We supply finished spraying drones to farm machinery builders, who sell and service them under their own names. They ask for an electric quadcopter that sprays small fields and terraces where a tractor can't go.

1. We need 2,000 a year.
2. It carries 10 litres (10 kg) of spray liquid. The filler opening is at least 75 mm, so that a can may be emptied into it.
3. One charge gives 0.18 hours of flight while the tank empties, and the spray system can empty it within that time.
4. It takes our standard battery: 12 cells, 44.4 V, 16 Ah, 4.2 kg, 190 mm wide, 100 mm long and 102 mm high, with leads and a two-pole anti-spark plug. The battery is changed without tools.
5. With battery and an empty tank it weighs no more than 20 kg, so that two people can lift it.
6. One person folds it without tools to fit a van bay 900 x 900 mm in plan and 700 mm high.
7. The spray outlets span at least 1 m across the line of flight and stay at least 80 mm off flat ground.
8. Full, it stands on a 15 degree slope in any direction, and takes a landing at three times its standing load.
9. It works outdoors at 0 to 50 °C, among crop chemicals, and is hosed down after use.
10. The pilot needs a forward picture with lighting. The aircraft must sense obstacles ahead, its height over the crop and its position by satellite.
11. A dealer's workshop can replace a motor unit or the tank with hand tools.

**Design reasoning**

## What 30 kg in the air asks for

The limits give 20 + 10 = 30 kg at take-off, or 294 N: 74 N per rotor in hover. I expect each rotor to give about 138 N at 4,200 rpm, which is the arms' load case. Standing full, each leg takes 74 N, and 221 N in the hard landing.

The battery holds 44.4 x 16 = 710 Wh. Ten litres in 0.18 h means 0.93 L/min.

## Rotors, folding and the place of the battery

| Choice | Alternative | Why it loses |
|---|---|---|
| 820 mm propellers | 600 mm | Hover power is 820/600 = 1.37 times as high; the flight then needs about 0.86 kWh, more than the battery holds |
| Arms that fold | Fixed arms | Motors stand 985 mm apart along each side, so the frame exceeds 900 mm even without blades |
| Battery between tank and body | Battery on the canopy | The crown is at about 604 mm; 102 mm more breaks the 700 mm height |

The motor circle is 1,393 mm. Neighbouring rotors are 1,393/√2 = 985 mm apart, which leaves 165 mm between tips. A quadcopter can't stay up after a motor failure, a weakness that comes with the kind; it stays open whether the buyer wants a parachute.

The tank sits under the body, filler in front and battery behind, so that the tank's front end partly offsets the battery. The battery slides in from behind and ends 5 mm below the wiring bay's cover.

## Drives

Ideal hover power at 74 N over a 0.53 m² disc is 560 W. With a rotor efficiency of 0.65, assumed, it becomes 860 W.

| | Needed | Given |
|---|---|---|
| Hover torque at 30 kg, about 3,070 rpm | 860 W / 321 rad/s = 2.7 N m | 3 N m rated |
| Torque at 138 N | 2.7 x 138/74 = 5.0 N m | 5.5 N m peak |
| Phase current at 5.5 N m, 100 rpm/V | 5.5 / 0.0955 = 58 A | 80 A controller |
| Axial load on the bearings | 138 N + 60 N preload | two sealed 6001, about 1.2 kN each |

The motors drive the propellers directly. Base and bell are open, so air is drawn through the windings and water runs out. Each speed controller sits on its arm, its middle 106.5 mm inboard of the motor's axis. There it lies in the propeller's wash and its phase leads are short. In the closed body it would have neither.

Blades fold on M6 pivots. The pull at 4,200 rpm is about 2.7 kN, an estimate. Beside the 16 mm eye, a root 12 mm thick would take 2,700 / (9.4 x 12) = 24 MPa. With bending, its edge might reach 70 MPa, against about 80 for damp, warm nylon. That margin, 80/70 = 1.1, is too thin for a blade that is loaded anew in every flight and can be thrown at people. So the eye is 17 mm thick. The pull then gives 2,700 / (9.4 x 17) = 17 MPa and bending (70 - 24) x (12/17)² = 23 MPa, together 40 MPa, half the strength. In hover with a full tank, at 3,070 rpm, that falls to 40 x (3,070/4,200)² = 21 MPa, against a fatigue strength of about 32 MPa, assumed as 40 % of the 80. The eye's notch, a factor of about 2.4 on the pull, makes that (17 x 2.4 + 23) x 0.53 = 34 MPa, too much. Unless the bonded ring is shown to ease it, the eye must be widened.

## An arm that folds but can't droop

Each arm turns 135 degrees in plan, so that it lies along one side of the aircraft. All four turn the same way. Removable arms would need power and signal plugs opened in the field, in spray residue.

At 138 N the moment is 138 x 0.3585 = 49 N m at the hinge face and 138 x 0.530 = 73 N m at the body socket. The root tube, 40 x 1.5 mm, sees 73,000 / 1,683 = 43 MPa there.

The hinge closes as two half cones, over which a threaded collar is screwed. The collar has 3 mm of take-up for wear. Seven turns free it. I expect the joint to hold 110 N m, to be tested. The leads run inside the tubes, with a service loop each side of the hinge.

## Legs, tank and booms

The legs lean out 20 degrees to skids 574 mm apart. The hard landing gives 221 x 0.155 = 34 N m at the leg mount, or 127 MPa in a 20 x 1 mm tube. Four brackets on the legs carry the tank.

Each boom rises 6.3 degrees, which puts the fan tips about 103 mm above the ground and 1,178 mm apart. A disc spring on the pivot holds a boom in any place. Folded, it leans between the legs.

A 5 L/min diaphragm pump feeds two 015 tips, which pass 0.7 to 1.3 L/min together at 1 to 3.5 bar.

## Materials and processes at 2,000 a year

| Pieces | Material | Process and what it asks |
|---|---|---|
| Body, leg mounts, clamps, tees | PA6-GF30 | Injection moulding: draft, ribs instead of thick walls |
| Blades | PA6-GF30 | Injection moulding: neck ribbed underneath |
| Canopy, bay cover | ASA | Injection moulding; canopy painted |
| Tank | HDPE | Rotomoulding: round edges, wall closed round blind inserts |
| Necks; caps | HDPE; PP | Moulded blanks, threads turned; necks spin-welded |
| Hinge halves, motor base, bell | 6061-T6 | Turned, then milled |
| Lock collar, pod mount | 6061-T6 | Cut from profile, then machined |
| Root tubes, legs, skids, rails | 6061-T6 | Drawn tube, cut and drilled |
| Controller housings | A380 | Die casting, threads tapped |
| Battery plate, radar bracket | 5052-H32 | Laser and bend |
| Seals and straps | EPDM, FKM, foam | Mostly die cutting |

Arm tubes and booms are bought carbon tube. Motor active parts, controllers, sensors, pump, flow meter and nozzle sets are bought too.

## Wiring and water

A distribution board in a bay inside the body feeds one XT90 plug per arm. The bay opens downward through its own cover. Foam tape seals the cover and the canopy, and leads pass split grommets, the arm tubes or a hole that the camera covers. The battery's plug goes into a socket held on a rear leg and is the isolator.

## Building and servicing

1. Fit inserts and board in the body, then ream and pin the root tubes.
2. Add outer arms, controllers, motors and lamps; plug in and close the bay.
3. Fit camera, control modules, mast, front radar and leg mounts. Then fit one side of the landing gear, slide the fitted-out tank on from the other side, and fit the second side.
4. Fit canopy, propellers and battery.

A motor unit slides off outward once its lamp and its clamp and key screws are removed; its three phase plugs are pulled on the way. On the front right arm the height radar's lead must be freed as well. The tank comes out only when one side of the landing gear is off.

## Check against the brief

| Need | Verdict |
|---|---|
| 1. 2,000 a year | Met by the processes chosen: 8 a working day, where one tank mould gives about 16 |
| 2. 10 L; 75 mm filler | Sizes met: about 13 L to the brim, estimated; 86 mm. Emptying a can is to be tested: the forward radar hangs 75 mm above the rim and, with the camera over it, leaves only the front 33 mm open from above; if the can doesn't fit, move the radar |
| 3. 0.18 h | To be tested: a mean of about 2.4 kW at the shafts / 0.68, assumed for motor and controller, is 3.5 kW; x 0.18 h = 0.63 kWh, 89 % of the battery; pump and electronics take 2 % more. At 0 °C the battery may lose more than the rest, and the flight falls short unless the battery is warmed first |
| 3. Tank emptied in that time | Met: up to 1.3 against 0.93 L/min |
| 4. Battery | Met: tray and two hook-and-loop straps |
| 5. 20 kg | Met: pieces 17.8 kg, cables and hoses about 0.5 kg |
| 6. Folded size | Met: about 735 x 780 mm, 633 mm high, within 900 x 900 x 700 mm, by hand |
| 7. Spray outlets | Met: 1,178 mm span against 1,000, 103 mm high against 80 |
| 8. 15 degree slope | Met: with the centre of mass about 400 mm up and feet that reach 278 mm fore and aft, it tips beyond 30 degrees, estimated |
| 8. Hard landing | Not yet met: shared evenly, the leg has 127 MPa against a yield of 240; on one skid it has 254, so its wall must grow to 1.5 mm (182 MPa). The moulded mount is unproven and must be calculated |
| 9. Heat, chemicals, hosing | To be tested: drives in hover at 50 °C, PC lenses and ASA covers in the chemicals, seals under the hose |
| 10. Sensors | Met: camera with two lamps, forward and height radars, GNSS mast |
| 11. Hand tools | Met, with the tank's detour |

The weak spots are these:
- The mass budget was 15.9 kg. The overrun is what thins the battery's reserve. At the budget the flight takes 3 kW x 0.18 h = 0.54 kWh, 76 %, so the machined aluminium pieces must get lighter.
- The blade eyes must be widened, unless the bonded ring is shown to ease their notch. They need a spin test before first flight, and a fatigue test on warm, damp blades before release, since their fatigue strength is assumed. The ribbed neck beyond the eye thins to 8 mm at 30 mm from the pivot and isn't calculated; that must be done first, and both tests must prove it too.
- The motor supply has no fuse, since a blown one would bring the aircraft down. There is no stop button; the transmitter disarms the motors. Neither is settled: ask the buyer at what current the battery's protection board cuts off, and add a stop button within reach clear of the rotors.

design.py (build123d, millimetres) builds the pieces and their assembly, and ends with product, the parts list, where each made piece names the folder of its shop programs. Its other words: bodies: what moves as one, the first standing still; joins: how the copies of a body hold; joints: a tree, each at 0 in the pose drawn; stops: copies that meet at the end of a range; followers: pushed along until they touch; cables: drawn only; order: each copy with the way it comes from, and how far; show: about six seconds of the product at work; limbs: a latch, tab or flap that bends as part of its piece; yearly: how many are made in a year; spec: the ratings, loads, sizes and flows of such a product; drives: what moves each axis; tools: tool points with their payload; balances: it walks, flies, swims or balances; tolerances: datums, sizes and fits that matter, by piece. Part 1 of 5:

FILE: design.py
"""Agricultural spraying quadcopter, 10 litres: four folding arms, four folding propellers, two spray booms."""
import functools
import math

from build123d import *


# ---------------------------------------------------------------- layout
MOTOR_R = 1393 / 2
ARM_Z = 520
ARM_AZ = (225, 315, 45, 135)  # front left, front right, rear right, rear left
HANDS = (1, -1, 1, -1)  # 1 turns anticlockwise from above
PROP_AZ = (-40, 39, -44, 41)
BLADE_SET = (-2.5, 2.5, -3, 3, 2, -1.5, 2.5, -2)
FIT, MOULD_FIT, LEAD_IN = 0.1, 0.3, 0.8  # a tube's play in a machined and in a moulded bore, and the chamfer at the bore's mouth
SLOPE, BLEND = 1, 1.2  # the small mouldings' draft and inside radius
M3_CLEAR, M4_CLEAR, PILOT = 3.4, 4.5, 2.4
M3_LOOSE, M4_LOOSE = 4.1, 5.6  # in large mouldings; the inserts under them have flanges that take the screw's pull
INSERT_HOLE, INSERT_DEPTH, INSERT_FLANGE = 5.6, 9, 0.6
CANOPY_INSERT, TANK_INSERT = (4, 6, 6, INSERT_FLANGE), (INSERT_HOLE, 8, 8, INSERT_FLANGE)  # hole, length, flange and its thickness
NUT_POCKET, NUT_SINK, NUT_BOSS = 5.8, 2, 9  # keeps an M3 nut from turning

# ---------------------------------------------------------------- body and canopy
PLAN = [(58, -180), (141, -97), (122, 0), (141, 97), (58, 180)]  # the canopy's right half
SKIN, BODY_INSET, WALL, RIB, DRAFT = 2, 2.4, 2.2, 2.6, 0.6
FLOOR_Z, CHINE_Z, DECK_Z, RIM_Z, SKIRT_Z = 480, 492, 546, 553, 550
FLOOR_SCALE = 0.84
BAY_R, BAY_WALL, DECK_T, SPRUE_HOLE = 77, 2.4, 2.5, 8  # octagonal wiring bay
SOCKET_D, SOCKET_CORE, SOCKET_END, TROUGH_W, SKIRT_TOP, BOLT_SEAT = 45.2, 39.6, 166.2, 49, 1, 23
GLAND_D, GLAND_BORE, GLAND_L, GLAND_FLOOR, GLAND_ROOT = 54, 49, 7, 2.6, 0.9
SEAL = (50, 39.2, 6)  # squeezed by a sixth between gland and tube
ROOT_PIN, ROOT_BOLT, PIN_GRIP = 100, 145, 25  # a shoulder screw in holes reamed together sets each arm upright
ROOT_SEATS = [(ROOT_PIN, 12, PIN_GRIP), (ROOT_BOLT, 10, BOLT_SEAT)]
RIBS_X, RIBS_Y, RIB_R = (-30, 30), (-26, 26), 112
FINS = (34, 42, 50, 58)
WALL_HOLE, WALL_LEAD, RADAR_LEAD, MAST_LEAD = 9, 3, (40, -40), (0.14, 541)  # a sensor's plug passes the hole
DRAINS = [(x, sy * y) for x, y in ((0, 98), (0, 140), (40, 135), (-40, 135)) for sy in (-1, 1)] + [(88, -11), (-88, 11)]  # outside the bay
MOUNT_SCREWS, MOUNT_T, WASHER_M4 = [(x, sy * y) for x, y in ((105, 54), (90, 48), (90, 26)) for sy in (-1, 1)], 4.5, 0.8
MOUNT_PLAN = [(104, 12), (83, 20), (83, 55), (92, 79), (122, 81)]  # half of the leg mount's plate
MOUNT_RIBS, MOUNT_RIB_T, MOUNT_SPINE, MOUNT_SOCKET = (62.5, 77), 3, 485, 28
CANOPY_SCREWS = [(sx * x, sy * y) for x, y in ((51, 160), (124, 77)) for sx in (-1, 1) for sy in (-1, 1)]
CROWN = [  # y, height in the middle, half width and height at the hump's ridge and at its foot, height at the side
    (-186, 562, 107, 557, 119, 552, 548), (-160, 577, 105, 570, 118, 564, 557), (-132, 589, 101, 582, 115, 573, 568), (-96, 597, 94, 590, 110, 575, 571),
    (-48, 603, 89, 596, 105, 575, 569), (8, 604, 86, 597, 103, 574, 566), (68, 600, 84, 593, 101, 572, 562), (126, 587, 80, 581, 94, 567, 560),
    (158, 576, 76, 571, 88, 563, 558), (186, 564, 72, 561, 82, 557, 555)]
CROWN_SIDE, CROWN_T, CREASE = 152, 2.2, 0.08  # a crease is rounded over this share of the faces beside it
NOSE_SKIRT = [(-220, 527), (-179, 527), (-146, SKIRT_Z)]
FOAM_T, FOAM_GAP, RIM_FOAM, RIM_GAP = 3, 2, 2, 1.4  # foam tapes, free and squeezed: at the bay and on the rim
STEP_Z, STEP_INSET = RIM_Z + RIM_GAP, 4.3
COVER_T, COVER_LIP, COVER_HOLE, COVER_SCREWS = 2, 8, 3.8, [(sx * 19, sy * 86) for sx in (-1, 1) for sy in (-1, 1)] + [(-86, 0), (86, 0)]
COVER_Z = FLOOR_Z - FOAM_GAP - COVER_T
GROMMET_AT, GROMMET_D, BATTERY_LEAD, LEAD_HOLE = (38, 0), 32, 6.5, 4.6  # the battery's socket passes the hole
GROMMET_WAYS = [(6.5, (0, -BATTERY_LEAD)), (6.5, (0, BATTERY_LEAD)), (4, (-7, 0)), (2.2, (0, 0)), (2.2, (7, 0))]
DECK_HOLES = [(sx * 62, sy * 16) for sx in (-1, 1) for sy in (-1, 1)]

# ---------------------------------------------------------------- electronics
PDB, PDB_CORNER, PDB_T, PDB_Z = 100, 12, 2, 535
PDB_SCREWS = [(sx * 44, sy * 20) for sx in (-1, 1) for sy in (-1, 1)]
XT90_AT = [(sx * 22, sy * 30) for sx, sy in ((-1, -1), (1, -1), (1, 1), (-1, 1))]
XT30_AT = [(0, -38), (0, 38)]
XT90, XT90_PITCH, XT90_PIN, XT30 = (21, 10.3, 12, 23), 11, 5.2, (10.2, 5.2, 10, 17)  # length, width, height of the socket and of the pair
UNITS = {  # middle y, width, length, height
    "Flight controller": (0, 46, 72, 17), "Receiver": (-112, 46, 40, 13), "Power module": (62, 46, 34, 15), "CAN hub": (-60, 46, 30, 12)}
UNIT_EAR = 30

# ---------------------------------------------------------------- sensors
CAMERA_W, CAMERA_H, CAMERA_L, CAMERA_Z = 100, 33, 48, 540
CAMERA_LAMP_X, CAMERA_LAMP_D, CAMERA_RIM = 34.5, 21, 3
CAMERA_SCREWS = [(-20, 0), (20, 0)]  # from inside the body
RADAR_W, RADAR_T, RADAR_Y, RADAR_Z = 65, 15, -222, 487.5
RADAR_SCREWS = [(-16, 505), (16, 505)]
BRACKET_T, BRACKET_W, BRACKET_END, BRACKET_TOP = 3, 48, -118, 514
BRACKET_SCREWS, BRACKET_WINDOW = [(-15, -128), (15, -128)], (-12, 12, -188, -135)
ALT_L, ALT_W, ALT_H, ALT_X, ALT_TOP, ALT_PLATE = 86, 56, 16, -10, -37, 3
ALT_SCREWS = [(ALT_X + sx * 38, sy * 23) for sx in (-1, 1) for sy in (-1, 1)]
MAST_R, MAST_D, MAST_FOOT, MAST_TOP, PUCK_D, TIE_Z = 214, 12, 23.5, 89, 57, 55

# ---------------------------------------------------------------- arm and folding hinge
TUBE_D, ROOT_WALL, CARBON_WALL = 40, 1.5, 1.5
ROOT_START, HINGE_R, TUBE_END = 80, 338, 742
ROOT_SEAT, TUBE_SEAT = -8, 1  # where the two tubes end in the hinge
PIVOT_X, PIVOT_Y, FOLD = -8.5, -31, 135
BLOCK_L, BLOCK_H, BLOCK_SIDE, BLOCK_ROUND, EAR_R, EAR_GAP, SLOT_Y = 17, 52, 26, 6, 8.5, 34, -23
SLEEVE_D, SLEEVE_END, SLEEVE_BAND, SLEEVE_WAIST, SLEEVE_SEAT = 46, -68, 3.5, 44.2, 21.8
BLOCK_POCKETS, POCKET_Z, POCKET_R = [(-14, -3, -21, -9), (-14, 3, 9, 19)], 21, 2.5
BOND, DOWEL_X, DOWEL_D, DOWEL_L = 0.15, 17, 4, 6  # the carbon tube's glue line, and the dowel that sets the motor upright
NOSE_LEAD, MOUTH_LEAD = (5, 1.7), (2, 0.8)  # length and depth of the ramps by which the collar draws an ajar arm straight
FLANGE_D, FLANGE_L, NOSE_L, CONE_D = 52, 6, 28, (50.2, 48.4)  # the two half cones that the collar draws together
LOCK_D, LOCK_PITCH, RELIEF_D, RELIEF_END, ARM_SLEEVE_END = 48, 3, 44, 33.5, 64
LUG_H, EYE_R = 32, 7.6
PIN_D, PIN_L, PIN_THREAD, PIN_SEAT, BUSH_D, BUSH_L, BUSH_FLANGE = 6, 50, 9.5, 10.5, 9, 10, 0.9
PIN_TOP = PIN_L - BLOCK_H / 2
SLEEVE_SCREWS = [(x, a) for x in (-60, -32) for a in (0, 90, 180)]  # along the arm, degrees round it
REST_SCREWS, REST_T, REST_W, SHELF_END, SHELF_Z, SHELF_T, SHELF_WEB = (-15, 17), 3.5, 17, 64.5, -23.7, 2.8, 1.5
CATCH_AT, CATCH_D, CATCH_TIP, CATCH_TOP, CATCH_HOLE = (39, -5.7), 7.8, 2.7, -19.8, 6.6  # a 45 degree cone under the folded pod
COIL_R = 12  # the leads' service loops in the arm tubes
TAKE_UP = 3  # how much further the collar can be screwed on as the cones wear
COLLAR_D, COLLAR_X, COLLAR_L, COLLAR_BAND, FLUTES, FLUTE_DEPTH = 54, FLANGE_L + TAKE_UP, 65, 48, 30, 0.7
COLLAR_FLUTED, COLLAR_THREAD, COLLAR_BORE_END, COLLAR_FREE = 50, 53, ARM_SLEEVE_END + TAKE_UP - COLLAR_X, 21
BUSH = [(3.02, 0.3), (3.32, 0), (6.5, 0), (6.5, BUSH_FLANGE), (4.52, BUSH_FLANGE), (4.52, BUSH_L - 0.4), (4.12, BUSH_L), (3.02, BUSH_L)]

# ---------------------------------------------------------------- pod
MOUNT_X, MOUNT_D, MOUNT_TOP, MOUNT_W, MOUNT_PLATE = (-41, TUBE_END - MOTOR_R), 46, 24, 61, 4
JAW_W, JAW_END, JAW_SLIT, JAW_Z, JAW_SCREWS = 13, -32, 2, -27.5, (-34, -8, 18)
WINDOWS, WINDOW_W, WINDOW_Z = (-23, 2, 27), 11, (-8, 13)
MOUNT_RELIEF = (22, 22)  # width and top of the channel over the tube
KEY_X, KEY_SEAT = 14.5, 22.6
SIGHT_HOLES, SIGHT_D = (-34.5, 37.5), 4  # they show that the tube is home
TRIM_X, TRIM_Y, TRIM_Z, TRIM_LOW = 28, 18.5, -21.8, 15  # plate and jaws stop short of the ends; the flat rides on the arm rest
BASE_SCREWS = [(sx * 22, sy * 26.8) for sx in (-1, 1) for sy in (-1, 1)]
BASE_D, BASE_H, BASE_GROOVES, STATOR_SEAT = 92, 15, (2.5, 6.5, 10.5), 34
BASE_POCKET, SPOKE = (21, 43), 7  # four ways right through: cooling air comes in, and water runs out
PHASES, PHASE_D, PHASE_L, LEAD_Z, LEAD_NOTCH = (-8.5, 0, 8.5), 6.5, (12, 9), 7.5, (27, 3.5)  # three bullet plugs between controller and motor
BEARING_ID, BEARING_OD, BEARING_W, BEARING_Z = 12, 28, 8, (9, 34)  # 6001-2RS
RECESS_D, RECESS_H, LID_T, LID_NIP, LID_CIRCLE = 44, 4.5, 2, 0.3, 36  # the cover stops short of the base, so that it clamps the outer rings
PRELOAD = (16.6, 12.6, 0.3, 1.5)  # wave spring on the upper inner ring: outside, bore, strip and fitted height
STATOR_D, STATOR_Z, SLOTS, POLES = 81, (20, 40), 36, 42
CAN_D, CAN_ID, CAN_Z, BELL_UNDER, BELL_TOP = 88.6, 85, (15.8, 42), 48, 55
CLIP_Z, SHAFT_END, SHAFT_HEAD, SHAFT_BORE = 7.5, 5.4, 15, (7, 46)  # groove to DIN 471
SHAFT_R = 5.99  # it slides through the bearings; retaining compound fixes the inner rings once the spring has set them
VANES, VANE_T, VANE_Z, VANE_HUB, VANE_STEPS = 8, 3, 44.5, 21, [(40.8, 47.2), (34, 49.3), (28, 51)]  # the fan under the bell: radius and roof of its pockets
VENT_Z, VENT_ARC, VENT_CUTTER, VENT_FLOOR = (43.2, 46.2), 23, 16, 40  # a slot in the rim before each pocket
HUB_SCREWS = [(sx * 8, sy * 14.5) for sx in (-1, 1) for sy in (-1, 1)]
BASE_OUT = [(BASE_D / 2 - 0.5, 0), (BASE_D / 2, 0.5), (BASE_D / 2, BASE_H - 0.5), (BASE_D / 2 - 0.5, BASE_H), (19, BASE_H), (19, STATOR_Z[0]),
            (STATOR_SEAT / 2 - 0.02, STATOR_Z[0]), (STATOR_SEAT / 2 - 0.02, 43), (STATOR_SEAT / 2 - 0.52, 43.5)]
BASE_IN = [(RECESS_D / 2, 0), (RECESS_D / 2, RECESS_H), (BEARING_OD / 2 + 0.4, RECESS_H), (BEARING_OD / 2, RECESS_H + 0.4),
           (BEARING_OD / 2, CAN_Z[1]), (12, CAN_Z[1]), (12, 43.5)]
BELL_OUT = [(CAN_ID / 2 - 0.03, 40.2), (CAN_ID / 2 - 0.03, CAN_Z[1]), (CAN_D / 2, CAN_Z[1]), (CAN_D / 2, 47.4), (CAN_D / 2 - 1, 48.4), (21, BELL_TOP)]
BELL_IN = [(41, 40.2), (41, VANE_Z), (VANE_HUB, VANE_Z), (VANE_HUB, BELL_UNDER), (BEARING_ID / 2, BELL_UNDER), (BEARING_ID / 2, BELL_TOP - 0.3), (BEARING_ID / 2 + 0.3, BELL_TOP)]
SHAFT = [(5.5, SHAFT_END), (SHAFT_R, SHAFT_END + 0.5), (SHAFT_R, BELL_UNDER - 0.5), (6.02, BELL_UNDER), (6.02, BELL_TOP), (SHAFT_HEAD / 2 - 0.02, BELL_TOP),
         (SHAFT_HEAD / 2 - 0.02, BELL_TOP + 2.5), (SHAFT_HEAD / 2 - 0.52, BELL_TOP + 3)]
LID_Z = RECESS_H - LID_NIP
LID_OUT = [(21.5, LID_Z - LID_T), (21.5, LID_Z), (13.9, LID_Z), (13.9, BEARING_Z[0] - 0.3), (13.6, BEARING_Z[0])]
LID_IN = [(12, BEARING_Z[0]), (12, LID_Z), (0, LID_Z)]
LENS_D, LENS_L, LENS_LOBES, LENS_SEAT, LAMP_D, LAMP_T = 46, 19, 10, 4, 39.6, 1.6
LENS_EAR, FLUTE_R = 6, LENS_D / 2 + 1.7
ESC_R, ESC_L, ESC_W, ESC_Z, ESC_ROOF, ESC_BEVEL = 590, 116, 44, (23, 47), 5.5, 4
ESC_DECK, ESC_DROP, ESC_STEP = -23, 1.5, (0.6, 34)  # the finned part lies below the plain end; the sides step in
ESC_FINS, FIN_GAP, FIN_DEPTH = [-19 + 4.5 * k for k in range(17)], 2.5, 2.5
ESC_SCREWS = [(sx * 52.5, sy * 16.5) for sx in (-1, 1) for sy in (-1, 1)]
BAND_X, BAND_W, BAND_EAR, BAND_GRIP, BAND_T = -62, 8, 26, 10, 4.4
SPIGOT_X, SPIGOT, SPIGOT_WALL = 20, (26, 15), 1.5  # the controller's XT90 plug passes it

# ---------------------------------------------------------------- propeller
PROP_D, BLADE_PIVOT, ROOT_T, ROOT_R, NECK, NECK_END = 820, 36, 17, 12.7, 13, 14
HUB_W, HUB_T, HUB_FOOT, WASHER_T, STRAP_T, BLADE_BUSH, STRAP_HOLE = 22, 8, 4, 0.8, 3, 10, 6.2
SPRING_GAP, SPRING_T = 0.7, 0.5  # a disc spring under each blade presses with 250 N and sets its friction
EYE_D, EYE_BOND = 16, 0.1  # a bonded aluminium ring spreads the pull over the solid eye
BLADE_SKIN, CHANNEL_W = 3, 1.9  # the neck is ribbed underneath, so that it freezes without voids
CHANNELS = [(13, 36, 52), (8.4, 8, 66), (2.8, 11.5, 66), (-2.8, 11.5, 66), (-8.4, 8, 66), (-13.5, 24, 48)]  # across, from and to
STACK = SPRING_GAP + ROOT_T + 2 * WASHER_T
BLADE_L = PROP_D / 2 - BLADE_PIVOT
BLADE = [  # from the pivot: leading edge across and up, trailing edge across and up, thickness, how blunt its edges are
    (NECK_END, NECK, 0, -NECK, 0, ROOT_T, 1), (30, 14, 2.5, -19, -2.5, 8.2, 0.5), (52, 19, 6, -31, -7.5, 5.3, 0.24), (76, 23, 8, -39, -11, 4.4, 0.2),
    (104, 25, 8.5, -41, -11, 4.3, 0.2), (150, 22, 8, -37, -7, 4.1, 0.21), (210, 18, 6.5, -33, -4, 3.7, 0.23), (270, 14, 5, -30, -2.2, 3.1, 0.26),
    (325, 11, 3, -27, -2, 2.6, 0.3), (350, 8, 1.5, -25, -2.4, 2.2, 0.36), (365, 4, 0, -18, -2.4, 1.8, 0.45), (BLADE_L, 0, -1.5, -7, -2.2, 1.3, 0.65)]

# ---------------------------------------------------------------- landing gear and booms
SKID_X, SKID_Z, SKID_D, SKID_L, LEG_Y, LEG_D, LEG_LEAN, LEG_WALL, SKID_WALL = 287, 15, 18, 552, 70, 20, 20, 1, 1.5
LEG_FOOT, LEG_TOP, LEG_SOCKET, LEG_BOLT = 11, 488, 453, 478  # along the leg from the skid's axis
RAIL_AT, CLIP_AT, HANGER_AT, HOLDER_AT = 163, 214, 341, 420
HANGER_PEG = 13  # a screw into the leg sets each tank bracket's height and direction
TEE_D, TEE_GRIP, TEE_BOLT, RAIL_SEAT, RAIL_BOLT, MOUNT_BOLTS, FORK_W = 26, 25, 28, 12, 24, (-8, 8), 15
FOOT_L, FOOT_END, FOOT_BORE = 66, 5, 17.4
EAR, EAR_OUT, EAR_TIP, SLIT = 5, 7, 5, 2  # a clamp's ears: half their width, the screw's distance from the tube and from their tip, and the slit between them
BOOM_PIVOT, BOOM_STOP, BOOM_RISE, BOOM_D, BOOM_X, NOZZLE_X = (21, 6), (23, -20), 6.3, 16, (16, 339), 327
BOOM_FOLD, TONGUE_T, TONGUE_R = 90 + LEG_LEAN - BOOM_RISE, 8, 8.5  # folded, a boom leans between its legs, past the upright
BOOM_SPRING, BOOM_WASHER = (10, 4.2, 0.6, 0.7), (10, 5.3, 1)  # 450 N on the fork hold 1.9 N m, six times the boom's weight
BOOM_SCREWS = (26, 37)
CROSS_Z, VALVE_Z, VALVE_DIP, TIP_Z = -27, -43, 27, -74
STEM_D, STEM_Z, STEM_SCREW, STEM_BOSS = 12, (-19, -10.5), -15, 18  # a screw into the solid stem holds the nozzle upright
STRAINER, TIP_STRAINER = (16, 28, 20.8, 0.3, 36), (9, 18, 12, 0.15, 12)  # diameter, length, flange, opening, slots: 50 and 100 mesh before a 0.7 mm jet

# ---------------------------------------------------------------- tank
TANK_WALL, TANK_ROUND, TANK_EDGE, GIRDLE_Z, TANK_TOP, TANK_BOTTOM, SUMP_Z, TOWER_Z = 3, 8, 4.5, 305, 365, 218, 186, 339
BATTERY, BATTERY_Y, STRAPS, STRAP_W = (190, 100, 102), 108, (80, 136), 20  # it slides in from behind, through its slack straps
GIRDLE = [(0, -188, 28, 22), (126, -188, 34, 20), (157, -152, 10, 15), (157, 120, 8, 18), (116, 208, 6, 15), (0, 208, 0, 0)]  # corner; lean of the next side above, below
BILGE = [(143, 250), (74, TANK_BOTTOM)]
DECK_STEP = (100, -147, 349)  # the step before the deck: half its width, its riser and its tread
TOWER_R, TOWER_CHIN = 68, [(-283, GIRDLE_Z + 1), (-232, 256), (-170, 236)]  # the round tower, and the slope under it
PAD_SIDE, PAD_ROUND = [(57, GIRDLE_Z), (55, 237), (38, 219)], 5  # the square pad under the tower, with its cut corners
KEEL_LINE = [(-246, GIRDLE_Z), (-242, 219), (-178, SUMP_Z), (-118, SUMP_Z), (-40, TANK_BOTTOM + 4)]  # its underside
TRAYS = [(-99, -79, -131, 50, 9), (79, 99, -131, 50, 9), (-62, -33, -126, 32, 5), (-19, 19, -126, 32, 5), (33, 62, -126, 32, 5)]
TRAYS += [(-101, 101, y - 12, y + 12, 5) for y in STRAPS]  # the battery's straps pass under its plate
RECESS_Y, RECESS_Z = -40, 254  # the floor steps up over pump and meter
NOTCH_W, NOTCH_X, LEDGE_X, LEDGE_Z, HANGER_X, HANGER_T = 34, 141, 114, 298, 128, 4.5
FILLER_Y, FILLER_D, FILLER_TOP, CAP_D, CAP_Z, CAP_PITCH = -215, 115, 380, 122, (361, 385), 3
CAP_THREAD, NECK_BORE = (370, 376), 106
CAP_LUGS, CAP_TURN, CAP_LUG_H, CAP_RINGS, RING_GROOVE = 4, 32, 6, (21.5, 27.5), (3, 1)
STRAP_AZ, TETHER_T, TETHER_BEND, TETHER_OUT, TETHER_EYE = -68, 2, 6, 63, 27
JOURNAL_D, JOURNAL_H, VENT_D, VENT_PITCH = 16, 2.4, 12, 1.5  # the cap turns in the strap's eye
OUTLET_Y, OUTLET_D, OUTLET_END, OUTLET_CAP_D, OUTLET_Z, ELBOW_AZ, ELBOW_Z = -148, 32, 168, 41, (158, 182), 55, 141
GASKET_T, GASKET_GAP, FILLER_FOAM, FILLER_GAP = 2, 1.75, 3, 2.1  # free and squeezed: rubber in the outlet, foam in the filler
OUTLET_FLUTES, OUTLET_FLUTE_D, OUTLET_FLUTE_DEPTH = 10, 8, 1.8
STUB_TOP, FILLER_BORE, OUTLET_BORE, DRAIN_D, OUTLET_PITCH = 352, 92, 28, 24, 2  # the moulded necks are threaded on the lathe and spin-welded on
CHIN_INSERTS, PAD_INSERTS = (33, 285), (39.5, 251)  # across and height
LOOP_X, LOOP_SCREWS = 122, (-4, 26)
PLATE_T, PAD_T, PLATE_X, PLATE_Y, PLATE_EAR, LIP_W, LIP_H = 2, 2, BATTERY[0] / 2, BATTERY[1] / 2, (118, 13), 30, 16
PLATE_LIPS = [(PLATE_X, 0, 0), (-PLATE_X, 0, 180), (-50, -PLATE_Y, 270), (50, -PLATE_Y, 270)]  # two side lips and two front stops: place, direction
PLATE_SCREWS = [(sx * 110, BATTERY_Y + sy * 56) for sx in (-1, 1) for sy in (-1, 1)]
PUMP_Y, PUMP_Z, PUMP_SCREWS = 44, RECESS_Z - 32, [(sx * 38, y) for sx in (-1, 1) for y in (76, 126)]
METER_Y, METER_Z, METER_SCREWS = -4, RECESS_Z - 18, [(0, -24), (0, 16)]
CAP_UNDER = FILLER_TOP + FILLER_GAP
OUTLET_SEAT = OUTLET_END - GASKET_GAP

ADD, CUT, KEEP = Mode.ADD, Mode.SUBTRACT, Mode.INTERSECT


# ================================================================ features that the pieces share
def sin(a):
    return math.sin(math.radians(a))


def cos(a):
    return math.cos(math.radians(a))


def mirrored(half):
    """The whole outline from its right half."""
    return half + [(-x, y) for x, y in reversed(half) if x]


def outline(points, plane=Plane.XY, corner=0, inset=0):
    """A polygon, drawn in by inset, with rounded corners."""
    if sum(a[0] * b[1] - b[0] * a[1] for a, b in zip(points, points[1:] + points[:1])) < 0:
        points = points[::-1]
    with BuildSketch(plane) as sketch:
        Polygon(*points, align=None)
        if inset:
            offset(amount=-inset, kind=Kind.INTERSECTION)
        if corner:
            fillet(sketch.vertices(), corner)
    return sketch.sketch


def prism(points, low, high, plane=Plane.XY, corner=0, inset=0, mode=ADD, draft=0):
    """A polygon extruded from low to high along the plane's normal; with draft it narrows on the way."""
    extrude(outline(points, plane.offset(low), corner, inset), high - low, dir=plane.z_dir, taper=draft, mode=mode)


def slab(x0, x1, y0, y1, z0, z1, corner=0, plane=Plane.XY, mode=ADD):
    prism([(x0, y0), (x1, y0), (x1, y1), (x0, y1)], z0, z1, plane, corner, mode=mode)


def rod(d, start, end, mode=ADD):
    """A round boss, or with CUT a hole, between two points."""
    way = Vector(end) - Vector(start)
    add(Solid.make_cylinder(d / 2, way.length, Plane(Vector(start), z_dir=way)), mode=mode)


def posts(d, places, low, high, mode=ADD):
    """Upright bosses or holes."""
    add([Solid.make_cylinder(d / 2, high - low, Plane((x, y, low))) for x, y in places], mode=mode)


def stems(d, places, tip, root, mode=ADD, draft=DRAFT):
    """Upright bosses or cores with draft: d at the tip, wider toward the root."""
    length = abs(root - tip)
    add([Solid.make_cone(d / 2, d / 2 + length * sin(draft), length, Plane((x, y, tip), z_dir=(0, 0, root - tip))) for x, y in places], mode=mode)


def turned(profile, axis=Axis.Z, mode=ADD):
    """A closed profile of (radius, length) about Z or X."""
    along_x = axis.direction.X > 0.5
    revolve(outline([(z, r) for r, z in profile], Plane.XY) if along_x else outline(list(profile), Plane.XZ), axis, mode=mode)


def ring(outer, inner, low, high, axis=Axis.Z, mode=ADD):
    turned([(inner / 2, low), (outer / 2, low), (outer / 2, high), (inner / 2, high)], axis, mode)


def regular(flats, sides, turn=0):
    """A regular polygon by its width across flats."""
    r = flats / 2 / cos(180 / sides)
    return [(r * cos(turn + 360 * k / sides), r * sin(turn + 360 * k / sides)) for k in range(sides)]


def spot(plane, *point):
    return plane.from_local_coords(point)


def drafted(points, half, plane, corner=0, mode=ADD, draft=SLOPE):
    """A polygon extruded both ways from the mould's parting."""
    extrude(outline(points, plane, corner), half, both=True, taper=draft, mode=mode)


def rectangle(x0, x1, y0, y1):
    return [(x0, y0), (x1, y0), (x1, y1), (x0, y1)]


def spindle(profile, plane):
    """A closed profile of (radius, length) about the plane's normal."""
    with BuildPart() as part:
        turned(profile)
    return plane.location * part.part


def blend(builder, shape, radius=BLEND):
    """Adds the shape, and rounds the corner in which it meets what is there."""
    before = builder.part
    add(shape)
    fillet(new_edges(before, shape, combined=builder.part), radius)


def bore_core(d, mouth, end, slit=None, short=0):
    """The core that forms a tube's bore with its play and lead-in; its blade forms a clamp's slit toward slit, and stops short of the bore's end."""
    r, way = (d + MOULD_FIT) / 2, Vector(end) - Vector(mouth)
    plane = Plane(Vector(mouth), x_dir=slit, z_dir=way)
    with BuildPart() as part:
        turned([(0, 0), (r + LEAD_IN, 0), (r, LEAD_IN), (r, way.length), (0, way.length)])
        if slit:
            slab(0, d / 2 + EAR_OUT + EAR_TIP + 3, -SLIT / 2, SLIT / 2, 0, way.length - short)
    return plane.location * part.part


def through(d, start, end, slit=None):
    """Two cores that meet in the middle of a bore."""
    middle = tuple((Vector(start) + Vector(end)) / 2)
    return [(d, start, middle, slit), (d, end, middle, slit)]


def cored(bores):
    add([bore_core(*bore) for bore in bores], mode=CUT)


def nut_seat(place, room):
    """A raised hexagon pocket for an M3 nut, with room above it."""
    plane = Plane(place)
    add(spindle([(0, -3), (NUT_BOSS / 2 + 0.1, -3), (NUT_BOSS / 2 - 0.1, NUT_SINK), (0, NUT_SINK)], plane))
    prism(regular(NUT_POCKET, 6), 0, room, plane, mode=CUT)


def clamp_ears(builder, plane, d, low, high, screws, side=1):
    """Ears with M3 holes on the +X side of a sleeve that lies along the plane's normal; the screws come from side."""
    with BuildPart() as ears:
        drafted(rectangle(0, d / 2 + EAR_OUT + EAR_TIP, low, high), EAR, Plane(plane.origin, plane.x_dir, -plane.y_dir), 3.5)
    blend(builder, ears.part, 1)
    for screw, nut in ear_bolts(HOME, plane, d, screws, side):
        nut_seat(nut, 4)
        rod(M3_CLEAR, screw.position, nut.position, CUT)


def bolt_pad(middle, way):
    """A flat seat, a nut's pocket and the hole for an M3 x 30 through a tee."""
    screw, nut = bolted(HOME, middle, way, TEE_GRIP)
    rod(8, screw.position, spot(Plane(screw), 0, 0, -2))
    nut_seat(nut, 2.5)
    rod(M3_CLEAR, screw.position, nut.position, CUT)
    rod(8, screw.position, spot(Plane(screw), 0, 0, 2.5), CUT)


ALONG_Y = Plane(origin=(0, 0, 0), x_dir=(1, 0, 0), z_dir=(0, -1, 0))  # sketch in x and z; its normal is -y
ACROSS = Plane(origin=(0, 0, 0), x_dir=(0, 1, 0), z_dir=(0, 0, 1))  # a clamp with its ears toward +y
ARMS = [Rot(0, 0, a) * Pos(0, 0, ARM_Z) for a in ARM_AZ]
SIDES = [Rot(0, 0, 0), Rot(0, 0, 180)]
LEGS = [side * Pos(SKID_X, y, SKID_Z) * Rot(0, -LEG_LEAN, 0) for side in SIDES for y in (-LEG_Y, LEG_Y)]
LEG_CLAMP = LEG_SOCKET + 6.5


# ================================================================ body
@functools.cache
def tub(inset=0):
    """The body's outer form, or the room inside its wall; the sides lean 1 degree."""
    plan, lean = mirrored(PLAN), (RIM_Z - CHINE_Z - inset * 0.7) * sin(1)
    with BuildPart() as part:
        loft([outline([(x * FLOOR_SCALE, y * FLOOR_SCALE) for x, y in plan], Plane.XY.offset(FLOOR_Z + inset), 5, BODY_INSET + inset / 3),
              outline(plan, Plane.XY.offset(CHINE_Z + inset * 0.7), 5, BODY_INSET + inset + lean),
              outline(plan, Plane.XY.offset(RIM_Z), 5, BODY_INSET + inset)], ruled=True)
    return part.part


def on_wall(start, end, share, z):
    """A place on the body's outer wall between two corners of the plan; its z axis points out."""
    along = Vector(end) - Vector(start)
    out = Vector(along.Y, -along.X).normalized()
    origin = Vector(*start, z) + along * share - out * (BODY_INSET + (RIM_Z - z) * sin(1))
    return Plane(origin, along, out * cos(1) - Vector(0, 0, sin(1))).location


FRONT_WALL = on_wall((-PLAN[0][0], PLAN[0][1]), PLAN[0], 0.5, CAMERA_Z)
WALL_GROMMETS = [FRONT_WALL * Pos(*RADAR_LEAD), on_wall(PLAN[2], PLAN[3], *MAST_LEAD)]
WALL_HOLES = [(Plane(place), WALL_HOLE) for place in WALL_GROMMETS + [FRONT_WALL]] + [(Plane(FRONT_WALL * Pos(x, y)), M3_CLEAR) for x, y in CAMERA_SCREWS]


def unit_screws(*names):
    return [(x, UNITS[name][0]) for name in names for x in (-UNIT_EAR, UNIT_EAR)]


def both_hands(places):
    return places + [(-x, -y) for x, y in places]


def body_ribs():
    """Each rib's outline; one ring runs across the four sockets."""
    def ring_line(r):
        bend = r * (math.sqrt(2) - 1)
        return mirrored([(135, r + bend - 135), (bend, r)])
    half = RIB / 2
    ribs = [ring_line(RIB_R + half) + ring_line(RIB_R - half)[::-1]]
    ribs += [rectangle(x - half, x + half, BAY_R, 180) for x in RIBS_X] + [rectangle(BAY_R, 130, y - half, y + half) for y in RIBS_Y]
    return ribs + [[(-x, -y) for x, y in rib] for rib in ribs]


def body_cells():
    """The room between wall, bay, ribs and sockets, with round corners."""
    with BuildPart() as room:
        add(tub(WALL))
        prism(regular(2 * (BAY_R + BAY_WALL), 8, 22.5), FLOOR_Z, RIM_Z + 1, corner=5, draft=DRAFT, mode=CUT)
        for rib in body_ribs():
            prism(rib, FLOOR_Z, RIM_Z + 1, draft=DRAFT, mode=CUT)
        add([arm * arm_socket()[0] for arm in ARMS], mode=CUT)
    cells = []
    for cell in room.solids():
        normals = {}
        for face in cell.faces():
            for edge in face.edges():
                normals.setdefault(edge, []).append(face.normal_at(edge @ 0.5))
        corners = [edge for edge, (a, *b) in normals.items() if b and a.dot(b[0]) < 0.8 and not edge.is_closed]
        cells.append(cell.fillet(WALL / 2, [edge for edge in corners if all(abs(edge.center().Z - z) > 0.5 for z in (RIM_Z, ARM_Z + SKIRT_TOP))]))
    return cells


def arm_socket():
    """A socket on two skirts, with seats for its bolts; and the trough that is cored under it."""
    floor, half = FLOOR_Z - ARM_Z, TROUGH_W / 2
    with BuildPart() as sleeve:
        rod(SOCKET_D, (BAY_R - 2, 0, 0), (SOCKET_END, 0, 0))
        for r, d, seat in ROOT_SEATS:
            posts(d, [(r, 0)], -seat, seat)
    with BuildPart() as socket:
        prism(mirrored([(half + 2, floor), (half + 1.7, SKIRT_TOP)]), BAY_R - 2, SOCKET_END, Plane.YZ)
        add(sleeve.part)
    with BuildPart() as trough:
        prism(rectangle(BAY_R + 2, SOCKET_END - 3, -SOCKET_D, SOCKET_D), floor - 1, SOCKET_D, draft=DRAFT)
        rod(SOCKET_D, (BAY_R - 2, 0, 0), (SOCKET_END, 0, 0), CUT)
        fillet([edge for edge in trough.edges() if edge.is_closed], BLEND)
        prism(rectangle(BAY_R + 2, SOCKET_END - 3, -half, half), floor - 1, -1, corner=2, draft=DRAFT, mode=KEEP)
        for r, d, seat in ROOT_SEATS:
            posts(d, [(r, 0)], -seat, 0, CUT)
    return socket.part, trough.part


def socket_core():
    """The pin that cores a socket; the bore is cut to size afterwards."""
    length = SOCKET_END - BAY_R + 4
    return Solid.make_cone(SOCKET_CORE / 2, SOCKET_CORE / 2 - length * sin(DRAFT), length, Plane((SOCKET_END, 0, 0), z_dir=(-1, 0, 0)))


def gland():
    """The collar round a socket's mouth."""
    back, mouth, lean = SOCKET_END - GLAND_FLOOR, SOCKET_END + GLAND_L, GLAND_L * sin(DRAFT)
    with BuildPart() as part:
        turned([(0, back), (GLAND_D / 2, back), (GLAND_D / 2 - 2 * lean, mouth), (GLAND_BORE / 2 + lean, mouth), (GLAND_BORE / 2, SOCKET_END), (0, SOCKET_END)], Axis.X)
    return part.part


FIN_SIDES = (1, -1, 1, -1)
DECK_SCREWS = unit_screws("Flight controller", "Power module", "CAN hub")


@functools.cache
def body_room():
    """What is cored from above: the cells, and all over the deck but the bosses."""
    with BuildPart() as bosses:
        stems(8.6, CANOPY_SCREWS, RIM_Z, FLOOR_Z)
        stems(8.6, unit_screws("Receiver"), DECK_Z, FLOOR_Z)
        stems(8.4, BRACKET_SCREWS + COVER_SCREWS, FLOOR_Z + 9, FLOOR_Z)
        stems(9.6, both_hands(MOUNT_SCREWS), FLOOR_Z + 11, FLOOR_Z)
    with BuildPart() as part:
        add(tub(WALL))
        split(bisect_by=Plane.XY.offset(DECK_Z))
        add(body_cells())
        add(bosses.part, mode=CUT)
    return part.part


@functools.cache
def body_outside():
    """The tub with a gland for each arm's seal, and fins beside it."""
    fin = Solid.make_box(2.6, 2, 16, Plane((SOCKET_END - 2, -1, CHINE_Z + 3 - ARM_Z)))
    with BuildPart() as part:
        add(tub())
        for arm in ARMS:
            blend(part, arm * gland(), GLAND_ROOT)
        add([arm * Pos(0, side * s, 0) * fin for arm, side in zip(ARMS, FIN_SIDES) for s in FINS])
    return part.part


@functools.cache
def body_cores():
    """What is cored from below: the bay, the troughs under the sockets, and the upright holes."""
    with BuildPart() as part:
        prism(regular(2 * BAY_R, 8, 22.5), FLOOR_Z - 1, DECK_Z - DECK_T, corner=3, draft=DRAFT)
        fillet(part.edges().group_by(Axis.Z)[-1], WALL / 2)
        stems(8, PDB_SCREWS, PDB_Z, DECK_Z, CUT)
        stems(6.5, DECK_SCREWS, DECK_Z - 8, DECK_Z, CUT)
        add([arm * arm_socket()[1] for arm in ARMS])
        for places, top, size in ((CANOPY_SCREWS, RIM_Z, 4), (unit_screws("Receiver"), DECK_Z, PILOT)):
            stems(5.2, places, top - 8, FLOOR_Z - 1)
            posts(size, places, top - 8, top)
        posts(4, PDB_SCREWS, PDB_Z, PDB_Z + 8.5)
        posts(4, COVER_SCREWS + BRACKET_SCREWS, FLOOR_Z, FLOOR_Z + 7)
        posts(5, both_hands(MOUNT_SCREWS), FLOOR_Z, FLOOR_Z + INSERT_DEPTH)
        posts(PILOT, DECK_SCREWS, DECK_Z - 8, DECK_Z)
        posts(16, DECK_HOLES, DECK_Z - DECK_T, DECK_Z)
        posts(3, DRAINS, FLOOR_Z, FLOOR_Z + WALL)
        for r, _, seat in ROOT_SEATS:
            posts(M4_CLEAR, [(r * cos(a), r * sin(a)) for a in ARM_AZ], ARM_Z - seat, ARM_Z)
    return part.part


def bolt_cores():
    """The upper halves of the holes across the sockets."""
    return [arm * Solid.make_cylinder(M4_CLEAR / 2, seat, Plane((r, 0, 0))) for arm in ARMS for r, _, seat in ROOT_SEATS]


@functools.cache
def make_centre_body():
    """Ribbed tub with four arm sockets and a wiring bay that opens downward."""
    with BuildPart() as part:
        add(body_outside())
        for cores in (body_room(), body_cores(), bolt_cores()):
            add(cores, mode=CUT)
        add([arm * Solid.make_cylinder(SOCKET_R, SOCKET_END - BAY_R + 4, Plane((SOCKET_END, 0, 0), z_dir=(-1, 0, 0))) for arm in ARMS], mode=CUT)
        add([arm * Solid.make_cone(SOCKET_R + LEAD_IN, SOCKET_R, LEAD_IN, Plane((SOCKET_END, 0, 0), z_dir=(-1, 0, 0))) for arm in ARMS], mode=CUT)
        posts(PIN_D, [(ROOT_PIN * cos(a), ROOT_PIN * sin(a)) for a in ARM_AZ], ARM_Z - PIN_GRIP, ARM_Z + PIN_GRIP, CUT)
        posts(SPRUE_HOLE, [(0, 0)], DECK_Z - DECK_T, DECK_Z, CUT)
        for plane, d in WALL_HOLES:
            rod(d, spot(plane, 0, 0, 1), spot(plane, 0, 0, -WALL - 1), CUT)
    return part.part


def make_arm_seal():
    return make_ring(*SEAL)


INBOARD = Plane(Pos(SKID_X, 0, SKID_Z) * Rot(0, -LEG_LEAN, 0) * Plane((0, 0, 0), (0, 1, 0), (1, 0, 0)).location)  # sketch across and up the legs of one side; its normal points outboard
MOUNT_BORES = [(LEG_D, spot(Plane(leg), 0, 0, LEG_SOCKET), spot(Plane(leg), 0, 0, LEG_TOP), -INBOARD.z_dir, LEG_TOP - LEG_SOCKET - 18) for leg in LEGS[:2]]


def mount_hollows():
    """They core the two sockets from above, down to the shoulder on which the leg ends."""
    floor = LEG_TOP + 2.6
    return [spindle([(0, LEG_TOP), (7.9, LEG_TOP), (8, floor), (10, floor + 2), (10.4, floor + 24), (0, floor + 24)], Plane(leg)) for leg in LEGS[:2]]


def mount_pins(k):
    """The holes and head seats of one leg's cross bolt and clamp screw."""
    r = M3_CLEAR / 2
    return [spindle([(0, -grip), (r, -grip), (r, 0), (3.3, 0), (3.6, 30), (0, 30)], Plane(screw)) for (screw, _), grip in ((TEE_BOLTS["top"][k], TEE_GRIP), (CLAMP_BOLTS["leg"][k], 2 * EAR))]


@functools.cache
def leg_mount_moulding():
    """Ribbed plate under one side of the floor, with a clamp and a cross bolt for each leg."""
    under, reach, inward = FLOOR_Z - MOUNT_T, LEG_D / 2 + EAR_OUT + EAR_TIP, Plane(INBOARD.origin, -INBOARD.x_dir, -INBOARD.z_dir)
    with BuildPart() as ribs:
        for y in MOUNT_RIBS:
            for side in (-1, 1):
                prism(rectangle(side * y - MOUNT_RIB_T / 2, side * y + MOUNT_RIB_T / 2, LEG_SOCKET, LEG_TOP + 24), 4, 34, inward, draft=DRAFT)
        prism([(94.5, under + 1), (118, 455), (130, 460), (122, under + 1)], -90, 90, ALONG_Y, mode=KEEP)
    with BuildPart() as spine:
        slab(-LEG_Y, LEG_Y, MOUNT_SPINE, LEG_TOP + 6, -MOUNT_RIB_T, 0, plane=INBOARD)
    with BuildPart() as part:
        prism([(x, -y) for x, y in MOUNT_PLAN[::-1]] + MOUNT_PLAN, under, FLOOR_Z, corner=3)
        slab(-90, 90, LEG_SOCKET, LEG_TOP + 24, 0, 20, plane=INBOARD, mode=CUT)
        add(spine.part)
        fillet(part.edges().filter_by(Axis.Y).sort_by_distance(spot(INBOARD, 0, LEG_TOP + 3, -MOUNT_RIB_T))[0], BLEND)
        for leg, side in zip(LEGS, (-1, 1)):
            add(spindle([(0, LEG_SOCKET), (MOUNT_SOCKET / 2 - 0.5, LEG_SOCKET), (MOUNT_SOCKET / 2, LEG_SOCKET + 0.5), (MOUNT_SOCKET / 2, LEG_TOP + 24), (0, LEG_TOP + 24)], Plane(leg)))
            middle = -side * LEG_Y
            prism(rectangle(middle - side * (EAR + 0.4), middle + side * (EAR + NUT_SINK), LEG_SOCKET + 0.8, 2 * LEG_CLAMP - LEG_SOCKET - 0.8), 8, reach, inward, 1.5, draft=SLOPE)
            for seat, along, start in ((EAR, LEG_CLAMP, 13.4), (TEE_GRIP / 2, LEG_BOLT, -10)):
                slab(middle + side * seat, middle + side * (seat + 4), along - NUT_POCKET / 2, along + NUT_POCKET / 2, start, start + 20, plane=inward, mode=CUT)
        add(ribs.part)
        cored(MOUNT_BORES)
        add(mount_hollows() + mount_pins(0) + mount_pins(1) + [tub()], mode=CUT)
    return part.part


def make_leg_mount():
    with BuildPart() as part:
        add(leg_mount_moulding())
        posts(M4_CLEAR, MOUNT_SCREWS, FLOOR_Z - MOUNT_T, FLOOR_Z, CUT)
    return part.part


@functools.cache
def crown(drop=0):
    """All that lies under the canopy's top, drawn in by drop: a cambered roof, two steep flanks and two shoulders."""
    sections = []
    for y, top, ridge_x, ridge_z, foot_x, foot_z, side_z in CROWN:
        ridge, foot = Vector(ridge_x - drop / 2, ridge_z - drop), Vector(foot_x - drop / 2, foot_z - drop)
        middle, camber, side = Vector(0, top + (top - ridge_z) / 3 - drop), Vector(0.6 * ridge.X, top - drop), Vector(CROWN_SIDE, side_z - drop)
        eave, high, low, toe = (corner + (toward - corner) * CREASE for corner, toward in ((ridge, camber), (ridge, foot), (foot, ridge), (foot, side)))
        with BuildSketch(ALONG_Y.offset(-y)) as section:
            with BuildLine():
                Bezier(high, ridge, eave)
                Line(high, low)
                Bezier(low, foot, toe)
                Polyline(toe, side, (CROWN_SIDE, 500))
                mirror(about=Plane.YZ)
                Bezier((-eave.X, eave.Y), (-camber.X, camber.Y), middle, camber, eave)
                Line((-CROWN_SIDE, 500), (CROWN_SIDE, 500))
            make_face()
        sections.append(section.sketch.face().outer_wire())
    return Solid.make_loft(sections)


def under_crown(drop, low, corner, inset, draft, edge):
    """The canopy's plan from low up to its top, with a round edge."""
    with BuildPart() as part:
        prism(mirrored(PLAN), low, 620, corner=corner, inset=inset, draft=draft)
        add(crown(drop), mode=KEEP)
        top = [border for face in part.faces().filter_by(GeomType.BSPLINE) for border in face.edges()]
        fillet([border for border in top if top.count(border) == 1], edge)
    return part.part


def camera_face(grow=0):
    """The camera's outline from the front, about its own middle."""
    with BuildSketch() as sketch:
        RectangleRounded(CAMERA_W + 2 * grow, CAMERA_H + 2 * grow, 15 + grow)
        Polygon((-28 - grow, CAMERA_H / 2 - 1), (28 + grow, CAMERA_H / 2 - 1), (21 + grow, CAMERA_H / 2 + 5 + grow), (-21 - grow, CAMERA_H / 2 + 5 + grow), align=None)
    return sketch.sketch


def canopy_room():
    """Above the body's rim the wall steps in and presses on the foam"""
    with BuildPart() as part:
        prism(mirrored(PLAN), 519, STEP_Z, corner=6, inset=SKIN - 0.8, draft=1.5)
        add(under_crown(CROWN_T, STEP_Z, 5, STEP_INSET, 1, 1.5))
    return part.part


def under_skirt():
    """All that lies below the canopy's lower edge, and the camera's notch."""
    with BuildPart() as part:
        prism(NOSE_SKIRT + [(220, SKIRT_Z), (220, 490), (-220, 490)], -180, 180, Plane.YZ)
        extrude(FRONT_WALL * Pos(0, 0, -0.3) * camera_face(0.6), CAMERA_L)
        prism(mirrored([(CAMERA_W / 2 + 2, 510), (CAMERA_W / 2 + 0.7, CAMERA_Z + 2)]), 170, 220, ALONG_Y)
    return part.part


WELL_FOOT = RIM_Z + INSERT_FLANGE
WELL_Z = WELL_FOOT + 2.2


@functools.cache
def make_canopy():
    """Faceted cover with a creased hump over the controller, a pointed skirt each side of the camera, and eight screw wells."""
    with BuildPart() as wells:
        stems(10.2, CANOPY_SCREWS, WELL_FOOT, 620)
        add(crown(1), mode=KEEP)
    with BuildPart() as part:
        add(under_crown(0, 520, 8, -0.8, 1.5, 3))
        add([canopy_room(), under_skirt()], mode=CUT)
        add(wells.part)
        stems(7, CANOPY_SCREWS, WELL_Z, 620, CUT)
        posts(M3_LOOSE, CANOPY_SCREWS, WELL_FOOT, WELL_Z, CUT)
    return part.part


def make_canopy_seal():
    """Foam tape on the body's rim, drawn unsqueezed"""
    with BuildPart() as part:
        prism(mirrored(PLAN), RIM_Z, RIM_Z + RIM_FOAM, corner=5, inset=BODY_INSET + 0.1)
        prism(mirrored(PLAN), RIM_Z, RIM_Z + RIM_FOAM, corner=5, inset=BODY_INSET + WALL - 0.1, mode=CUT)
    return part.part


def bay_outline(grow):
    return regular(2 * (BAY_R + grow), 8, 22.5)

def make_bay_cover():
    """Closes the wiring bay from below: a lip stiffens its edge, and six pads set the foam's squeeze"""
    top = COVER_Z + COVER_T
    with BuildPart() as lip:
        prism(bay_outline(-0.6), top - 1, FLOOR_Z + COVER_LIP, corner=3, draft=SLOPE)
    with BuildPart() as room:
        prism(bay_outline(-2), -FLOOR_Z - COVER_LIP, -top, Plane((0, 0, 0), (1, 0, 0), (0, 0, -1)), 2.5, draft=SLOPE)
        fillet(room.edges().group_by(Axis.Z)[0], 1)
    with BuildPart() as part:
        prism(bay_outline(4.5), COVER_Z, top, corner=6)
        for x, y in COVER_SCREWS:
            inward = (x * 0.9, y) if abs(x) > abs(y) else (x, y * 0.9)
            slab(min(x, inward[0]) - 6, max(x, inward[0]) + 6, min(y, inward[1]) - 6, max(y, inward[1]) + 6, COVER_Z, top, 5)
        blend(part, lip.part, 0.5)
        add(room.part, mode=CUT)
        posts(7, COVER_SCREWS, top, FLOOR_Z)
        posts(COVER_HOLE, COVER_SCREWS, COVER_Z, FLOOR_Z, CUT)
        posts(GROMMET_D, [GROMMET_AT], COVER_Z, top, CUT)
    return part.part


def make_bay_seal():
    """Foam tape round the cover's lip, drawn unsqueezed"""
    top = COVER_Z + COVER_T
    with BuildPart() as part:
        prism(bay_outline(4), top, top + FOAM_T, corner=6)
        prism(bay_outline(0), top, top + FOAM_T, corner=3, mode=CUT)
    return part.part


def make_grommet(hole, wall, ways):
    """Split from the rim to each of its ways, so that it is laid round leads that have their plugs; the cuts aren't drawn"""
    r, lip, rim = hole / 2, 0.55 * hole, 0.55 * hole + 1
    with BuildPart() as part:
        turned([(0, -wall - 1.5), (r, -wall - 1.5), (lip, -wall - 0.5), (lip, -wall), (r, -wall), (r, 0), (rim, 0), (rim, 1.5), (0, 1.5)])
        for d, place in ways:
            posts(d, [place], -wall - 1.5, 1.5, CUT)
    return part.part


# ================================================================ electronics and sensors
def pdb_outline():
    a, b = PDB / 2, PDB / 2 - PDB_CORNER
    return mirrored([(b, -a), (a, -b), (a, b), (b, a)])


def make_distribution_board():
    with BuildPart() as part:
        prism(pdb_outline(), 0, PDB_T)
        posts(3.2, PDB_SCREWS, 0, PDB_T, CUT)
        posts(XT90_PIN, [(x + s * XT90_PITCH / 2, y) for x, y in XT90_AT for s in (-1, 1)], 0, PDB_T, CUT)
        posts(1.8, [(x + s * 2.5, y) for x, y in XT30_AT for s in (-1, 1)], 0, PDB_T, CUT)  # XT30 pins
        posts(LEAD_HOLE, [(-GROMMET_AT[0], s * BATTERY_LEAD) for s in (-1, 1)], 0, PDB_T, CUT)
    return part.part


def keyed(length, width):
    """An XT plug's outline, with its two cut corners."""
    a, b, c = length / 2, width / 2, width / 3
    return [(-a, -b), (a - c, -b), (a, -b + c), (a, b - c), (a - c, b), (-a, b)]


def make_socket(length, width, height, _):
    with BuildPart() as part:
        prism(keyed(length, width), 0, 4)
        prism(keyed(length, width), 4, height, inset=0.88)
    return part.part


def make_plug(length, width, socket, height):
    with BuildPart() as part:
        prism(keyed(length, width), 4, height)
        prism(keyed(length, width), 4, socket, inset=0.9, mode=CUT)
    return part.part


def make_module(name):
    """A cased control module with two ears and a row of sockets on each side."""
    _, width, length, height = UNITS[name]
    with BuildPart() as part:
        slab(-width / 2, width / 2, -length / 2, length / 2, 0, height, 3)
        chamfer(part.edges().group_by(Axis.Z)[-1], 1)
        slab(-UNIT_EAR - 4.5, UNIT_EAR + 4.5, -4.5, 4.5, 0, 2, 4)
        posts(M3_CLEAR, [(-UNIT_EAR, 0), (UNIT_EAR, 0)], 0, 2, CUT)
        for sx in (-1, 1):
            for sy in (-1, 1):
                slab(sx * (width / 2 - 3), sx * width / 2, sy * 6, sy * (length / 2 - 4), 4, 9, mode=CUT)
    return part.part


def make_camera():
    """Its face lies on z = 0 and looks along +z; its back is bedded on the body's wall, over the hole for its lead."""
    with BuildPart() as part:
        extrude(camera_face(), -CAMERA_L)
        chamfer(part.edges().group_by(Axis.Z)[-1], 1)
        a, b = CAMERA_W / 2 - CAMERA_RIM, CAMERA_H / 2 - CAMERA_RIM
        slab(-a, a, -b, b, -1, 0, b - 1, mode=CUT)
        posts(CAMERA_LAMP_D, [(-CAMERA_LAMP_X, 0), (CAMERA_LAMP_X, 0)], -3, 0, CUT)
        slab(-10, 10, -13, 14, -9, 0, 8, mode=CUT)
        posts(15, [(0, -3)], -9, 0)
        posts(11, [(0, -3)], -1, 0, CUT)
        posts(3, CAMERA_SCREWS, -CAMERA_L, 8 - CAMERA_L, CUT)
    return part.part


def make_window(d, thick):
    with BuildPart() as part:
        turned([(0, -thick), (d / 2, -thick), (d / 2, 0), (d / 2 - 1, 0.5), (0, 0.5)])
    return part.part


def make_camera_lamp():
    """A window with seven LEDs."""
    with BuildPart() as part:
        add(make_window(CAMERA_LAMP_D, 2))
        posts(4, [(0, 0)] + regular(10.4, 6), 0.5, 1)
    return part.part


def make_front_radar():
    """Its back lies on z = 0."""
    a = RADAR_W / 2
    with BuildPart() as part:
        prism(mirrored([(a - 5, -a), (a, -a + 5), (a, a - 5), (a - 5, a)]), 0, RADAR_T, corner=3)
        chamfer(part.edges().group_by(Axis.Z)[-1], 1)
        posts(3, [(x, z - RADAR_Z) for x, z in RADAR_SCREWS], 0, 8, CUT)
    return part.part


def make_radar_bracket():
    """Angle from the body's floor to the back of the forward radar"""
    y, z, t = RADAR_Y + RADAR_T, FLOOR_Z - BRACKET_T, BRACKET_T
    with BuildPart() as part:
        prism([(y, BRACKET_TOP), (y, z), (BRACKET_END, z), (BRACKET_END, z + t), (y + t, z + t), (y + t, BRACKET_TOP)], -BRACKET_W / 2, BRACKET_W / 2, Plane.YZ)
        for radius, corner in ((2 * t, (0, y, z)), (t, (0, y + t, z + t))):
            fillet(part.edges().filter_by(Axis.X).sort_by_distance(corner)[0], radius)
        posts(M3_CLEAR, BRACKET_SCREWS, z, z + t, CUT)
        slab(*BRACKET_WINDOW, z, z + t, 5, mode=CUT)
        for x, height in RADAR_SCREWS:
            rod(M3_CLEAR, (x, y, height), (x, y + t, height), CUT)
    return part.part


def make_altimeter_mount():
    """Tee that hangs the height radar from the clamp screws of one pod."""
    with BuildPart() as part:
        slab(ALT_X - ALT_L / 2, ALT_X + ALT_L / 2, -ALT_W / 2, ALT_W / 2, ALT_TOP - ALT_PLATE, ALT_TOP, 5)
        slab(JAW_SCREWS[0] - 7, JAW_SCREWS[-1] + 7, -JAW_W / 2 - 4, -JAW_W / 2, ALT_TOP, JAW_Z + 4.5)
        posts(M3_CLEAR, ALT_SCREWS, ALT_TOP - ALT_PLATE, ALT_TOP, CUT)
        for x in JAW_SCREWS:
            rod(M4_CLEAR, (x, -12, JAW_Z), (x, 0, JAW_Z), CUT)
    return part.part


def make_height_radar():
    top = ALT_TOP - ALT_PLATE
    with BuildPart() as part:
        slab(ALT_X - ALT_L / 2, ALT_X + ALT_L / 2, -ALT_W / 2, ALT_W / 2, top - 7, top, 5)
        slab(ALT_X - ALT_L / 2 + 9, ALT_X + ALT_L / 2 - 6, -ALT_W / 2 + 2, ALT_W / 2 - 2, top - ALT_H, top - 7, 5)
        chamfer(part.edges().group_by(Axis.Z)[0], 2)
        for side in (-1, 1):
            slab(ALT_X - 25, ALT_X + 27, top - ALT_H + 3, top - 8, side * (ALT_W / 2 - 3), side * ALT_W / 2, 1.5, ALONG_Y, CUT)
        rod(9, (ALT_X, -8, top - 8), (ALT_X + ALT_L / 2 + 8, -8, top - 8))
        posts(3, ALT_SCREWS, top - 6.5, top, CUT)
    return part.part


MAST_EARS = Plane((0, 0, 0), (0, 0, -1), (1, 0, 0))
MAST_BORES = through(TUBE_D, (-10, 0, 0), (10, 0, 0), (0, 0, -1)) + [(MAST_D, (0, 0, MAST_FOOT + 14), (0, 0, MAST_FOOT))]


def make_mast_foot():
    with BuildPart() as part:
        rod(TUBE_D + 6, (-10, 0, 0), (10, 0, 0))
        blend(part, Solid.make_cylinder(MAST_D / 2 + 2.3, MAST_FOOT + 14))
        clamp_ears(part, MAST_EARS, TUBE_D, -6, 6, [0])
        cored(MAST_BORES)
    return part.part


MAST_CABLE, SEAT_D, SEAT_T = (-9, 9), 50, 2.5


def make_antenna_seat():
    """The antenna's lead is laid into an open slot."""
    x, y = MAST_CABLE
    with BuildPart() as part:
        turned([(0, SEAT_T), (SEAT_D / 2, SEAT_T), (SEAT_D / 2 - 0.1, 0.3), (8.3, -0.3), (8, -10), (0, -10)])
        fillet(part.edges().filter_by(GeomType.CIRCLE).sort_by(Axis.Z)[1], BLEND)
        stems(MAST_D + 0.15, [(0, 0)], 0, -10, CUT)
        slab(x - 20, x + 2, y - 2, y + 2, -2, 3, 1.9, mode=CUT)
    return part.part


def make_cable_tie():
    """Round the mast and the antenna's lead, which lies on its -x side."""
    with BuildPart() as part:
        for grow, mode in ((1, ADD), (0, CUT)):
            with BuildSketch():
                Circle(MAST_D / 2 + grow)
                with Locations((-(MAST_D + WALL_LEAD) / 2, 0)):
                    Circle(WALL_LEAD / 2 + grow)
                r, a = MAST_D / 2 + grow, math.degrees(math.acos((MAST_D - WALL_LEAD) / (MAST_D + WALL_LEAD)))
                small = (-(MAST_D + WALL_LEAD) / 2 - (WALL_LEAD / 2 + grow) * cos(a), (WALL_LEAD / 2 + grow) * sin(a))
                Polygon((-r * cos(a), r * sin(a)), small, (small[0], -small[1]), (-r * cos(a), -r * sin(a)), align=None)
            extrude(amount=1.25, both=True, mode=mode)
        slab(-13, -9.5, -2.2, 2.2, -2.2, 2.2, 0.5)
    return part.part


def make_antenna():
    r = PUCK_D / 2
    with BuildPart() as part:
        turned([(0, 0), (r - 4, 0), (r, 6), (r, 9), (r - 5, 14.5), (0, 15.5)])
        fillet(part.edges().filter_by(GeomType.CIRCLE).sort_by(Axis.Z)[1:], 2)
        ring(PUCK_D + 2, PUCK_D - 1.2, 7, 8, mode=CUT)  # the seam between base and dome
        posts(2, [(-9, 9)], 14, 16, CUT)  # the status lamp's window
    return part.part


# ================================================================ arm
def make_tube(d, wall, length, holes=()):
    """A tube along +Z from z = 0; holes are (place along it, direction, diameter, through both walls)."""
    with BuildPart() as part:
        ring(d, d - 2 * wall, 0, length)
        for z, way, size, both in holes:
            rod(size, Vector(0, 0, z) - Vector(way) * d * both, Vector(0, 0, z) + Vector(way) * d, CUT)
    return part.part
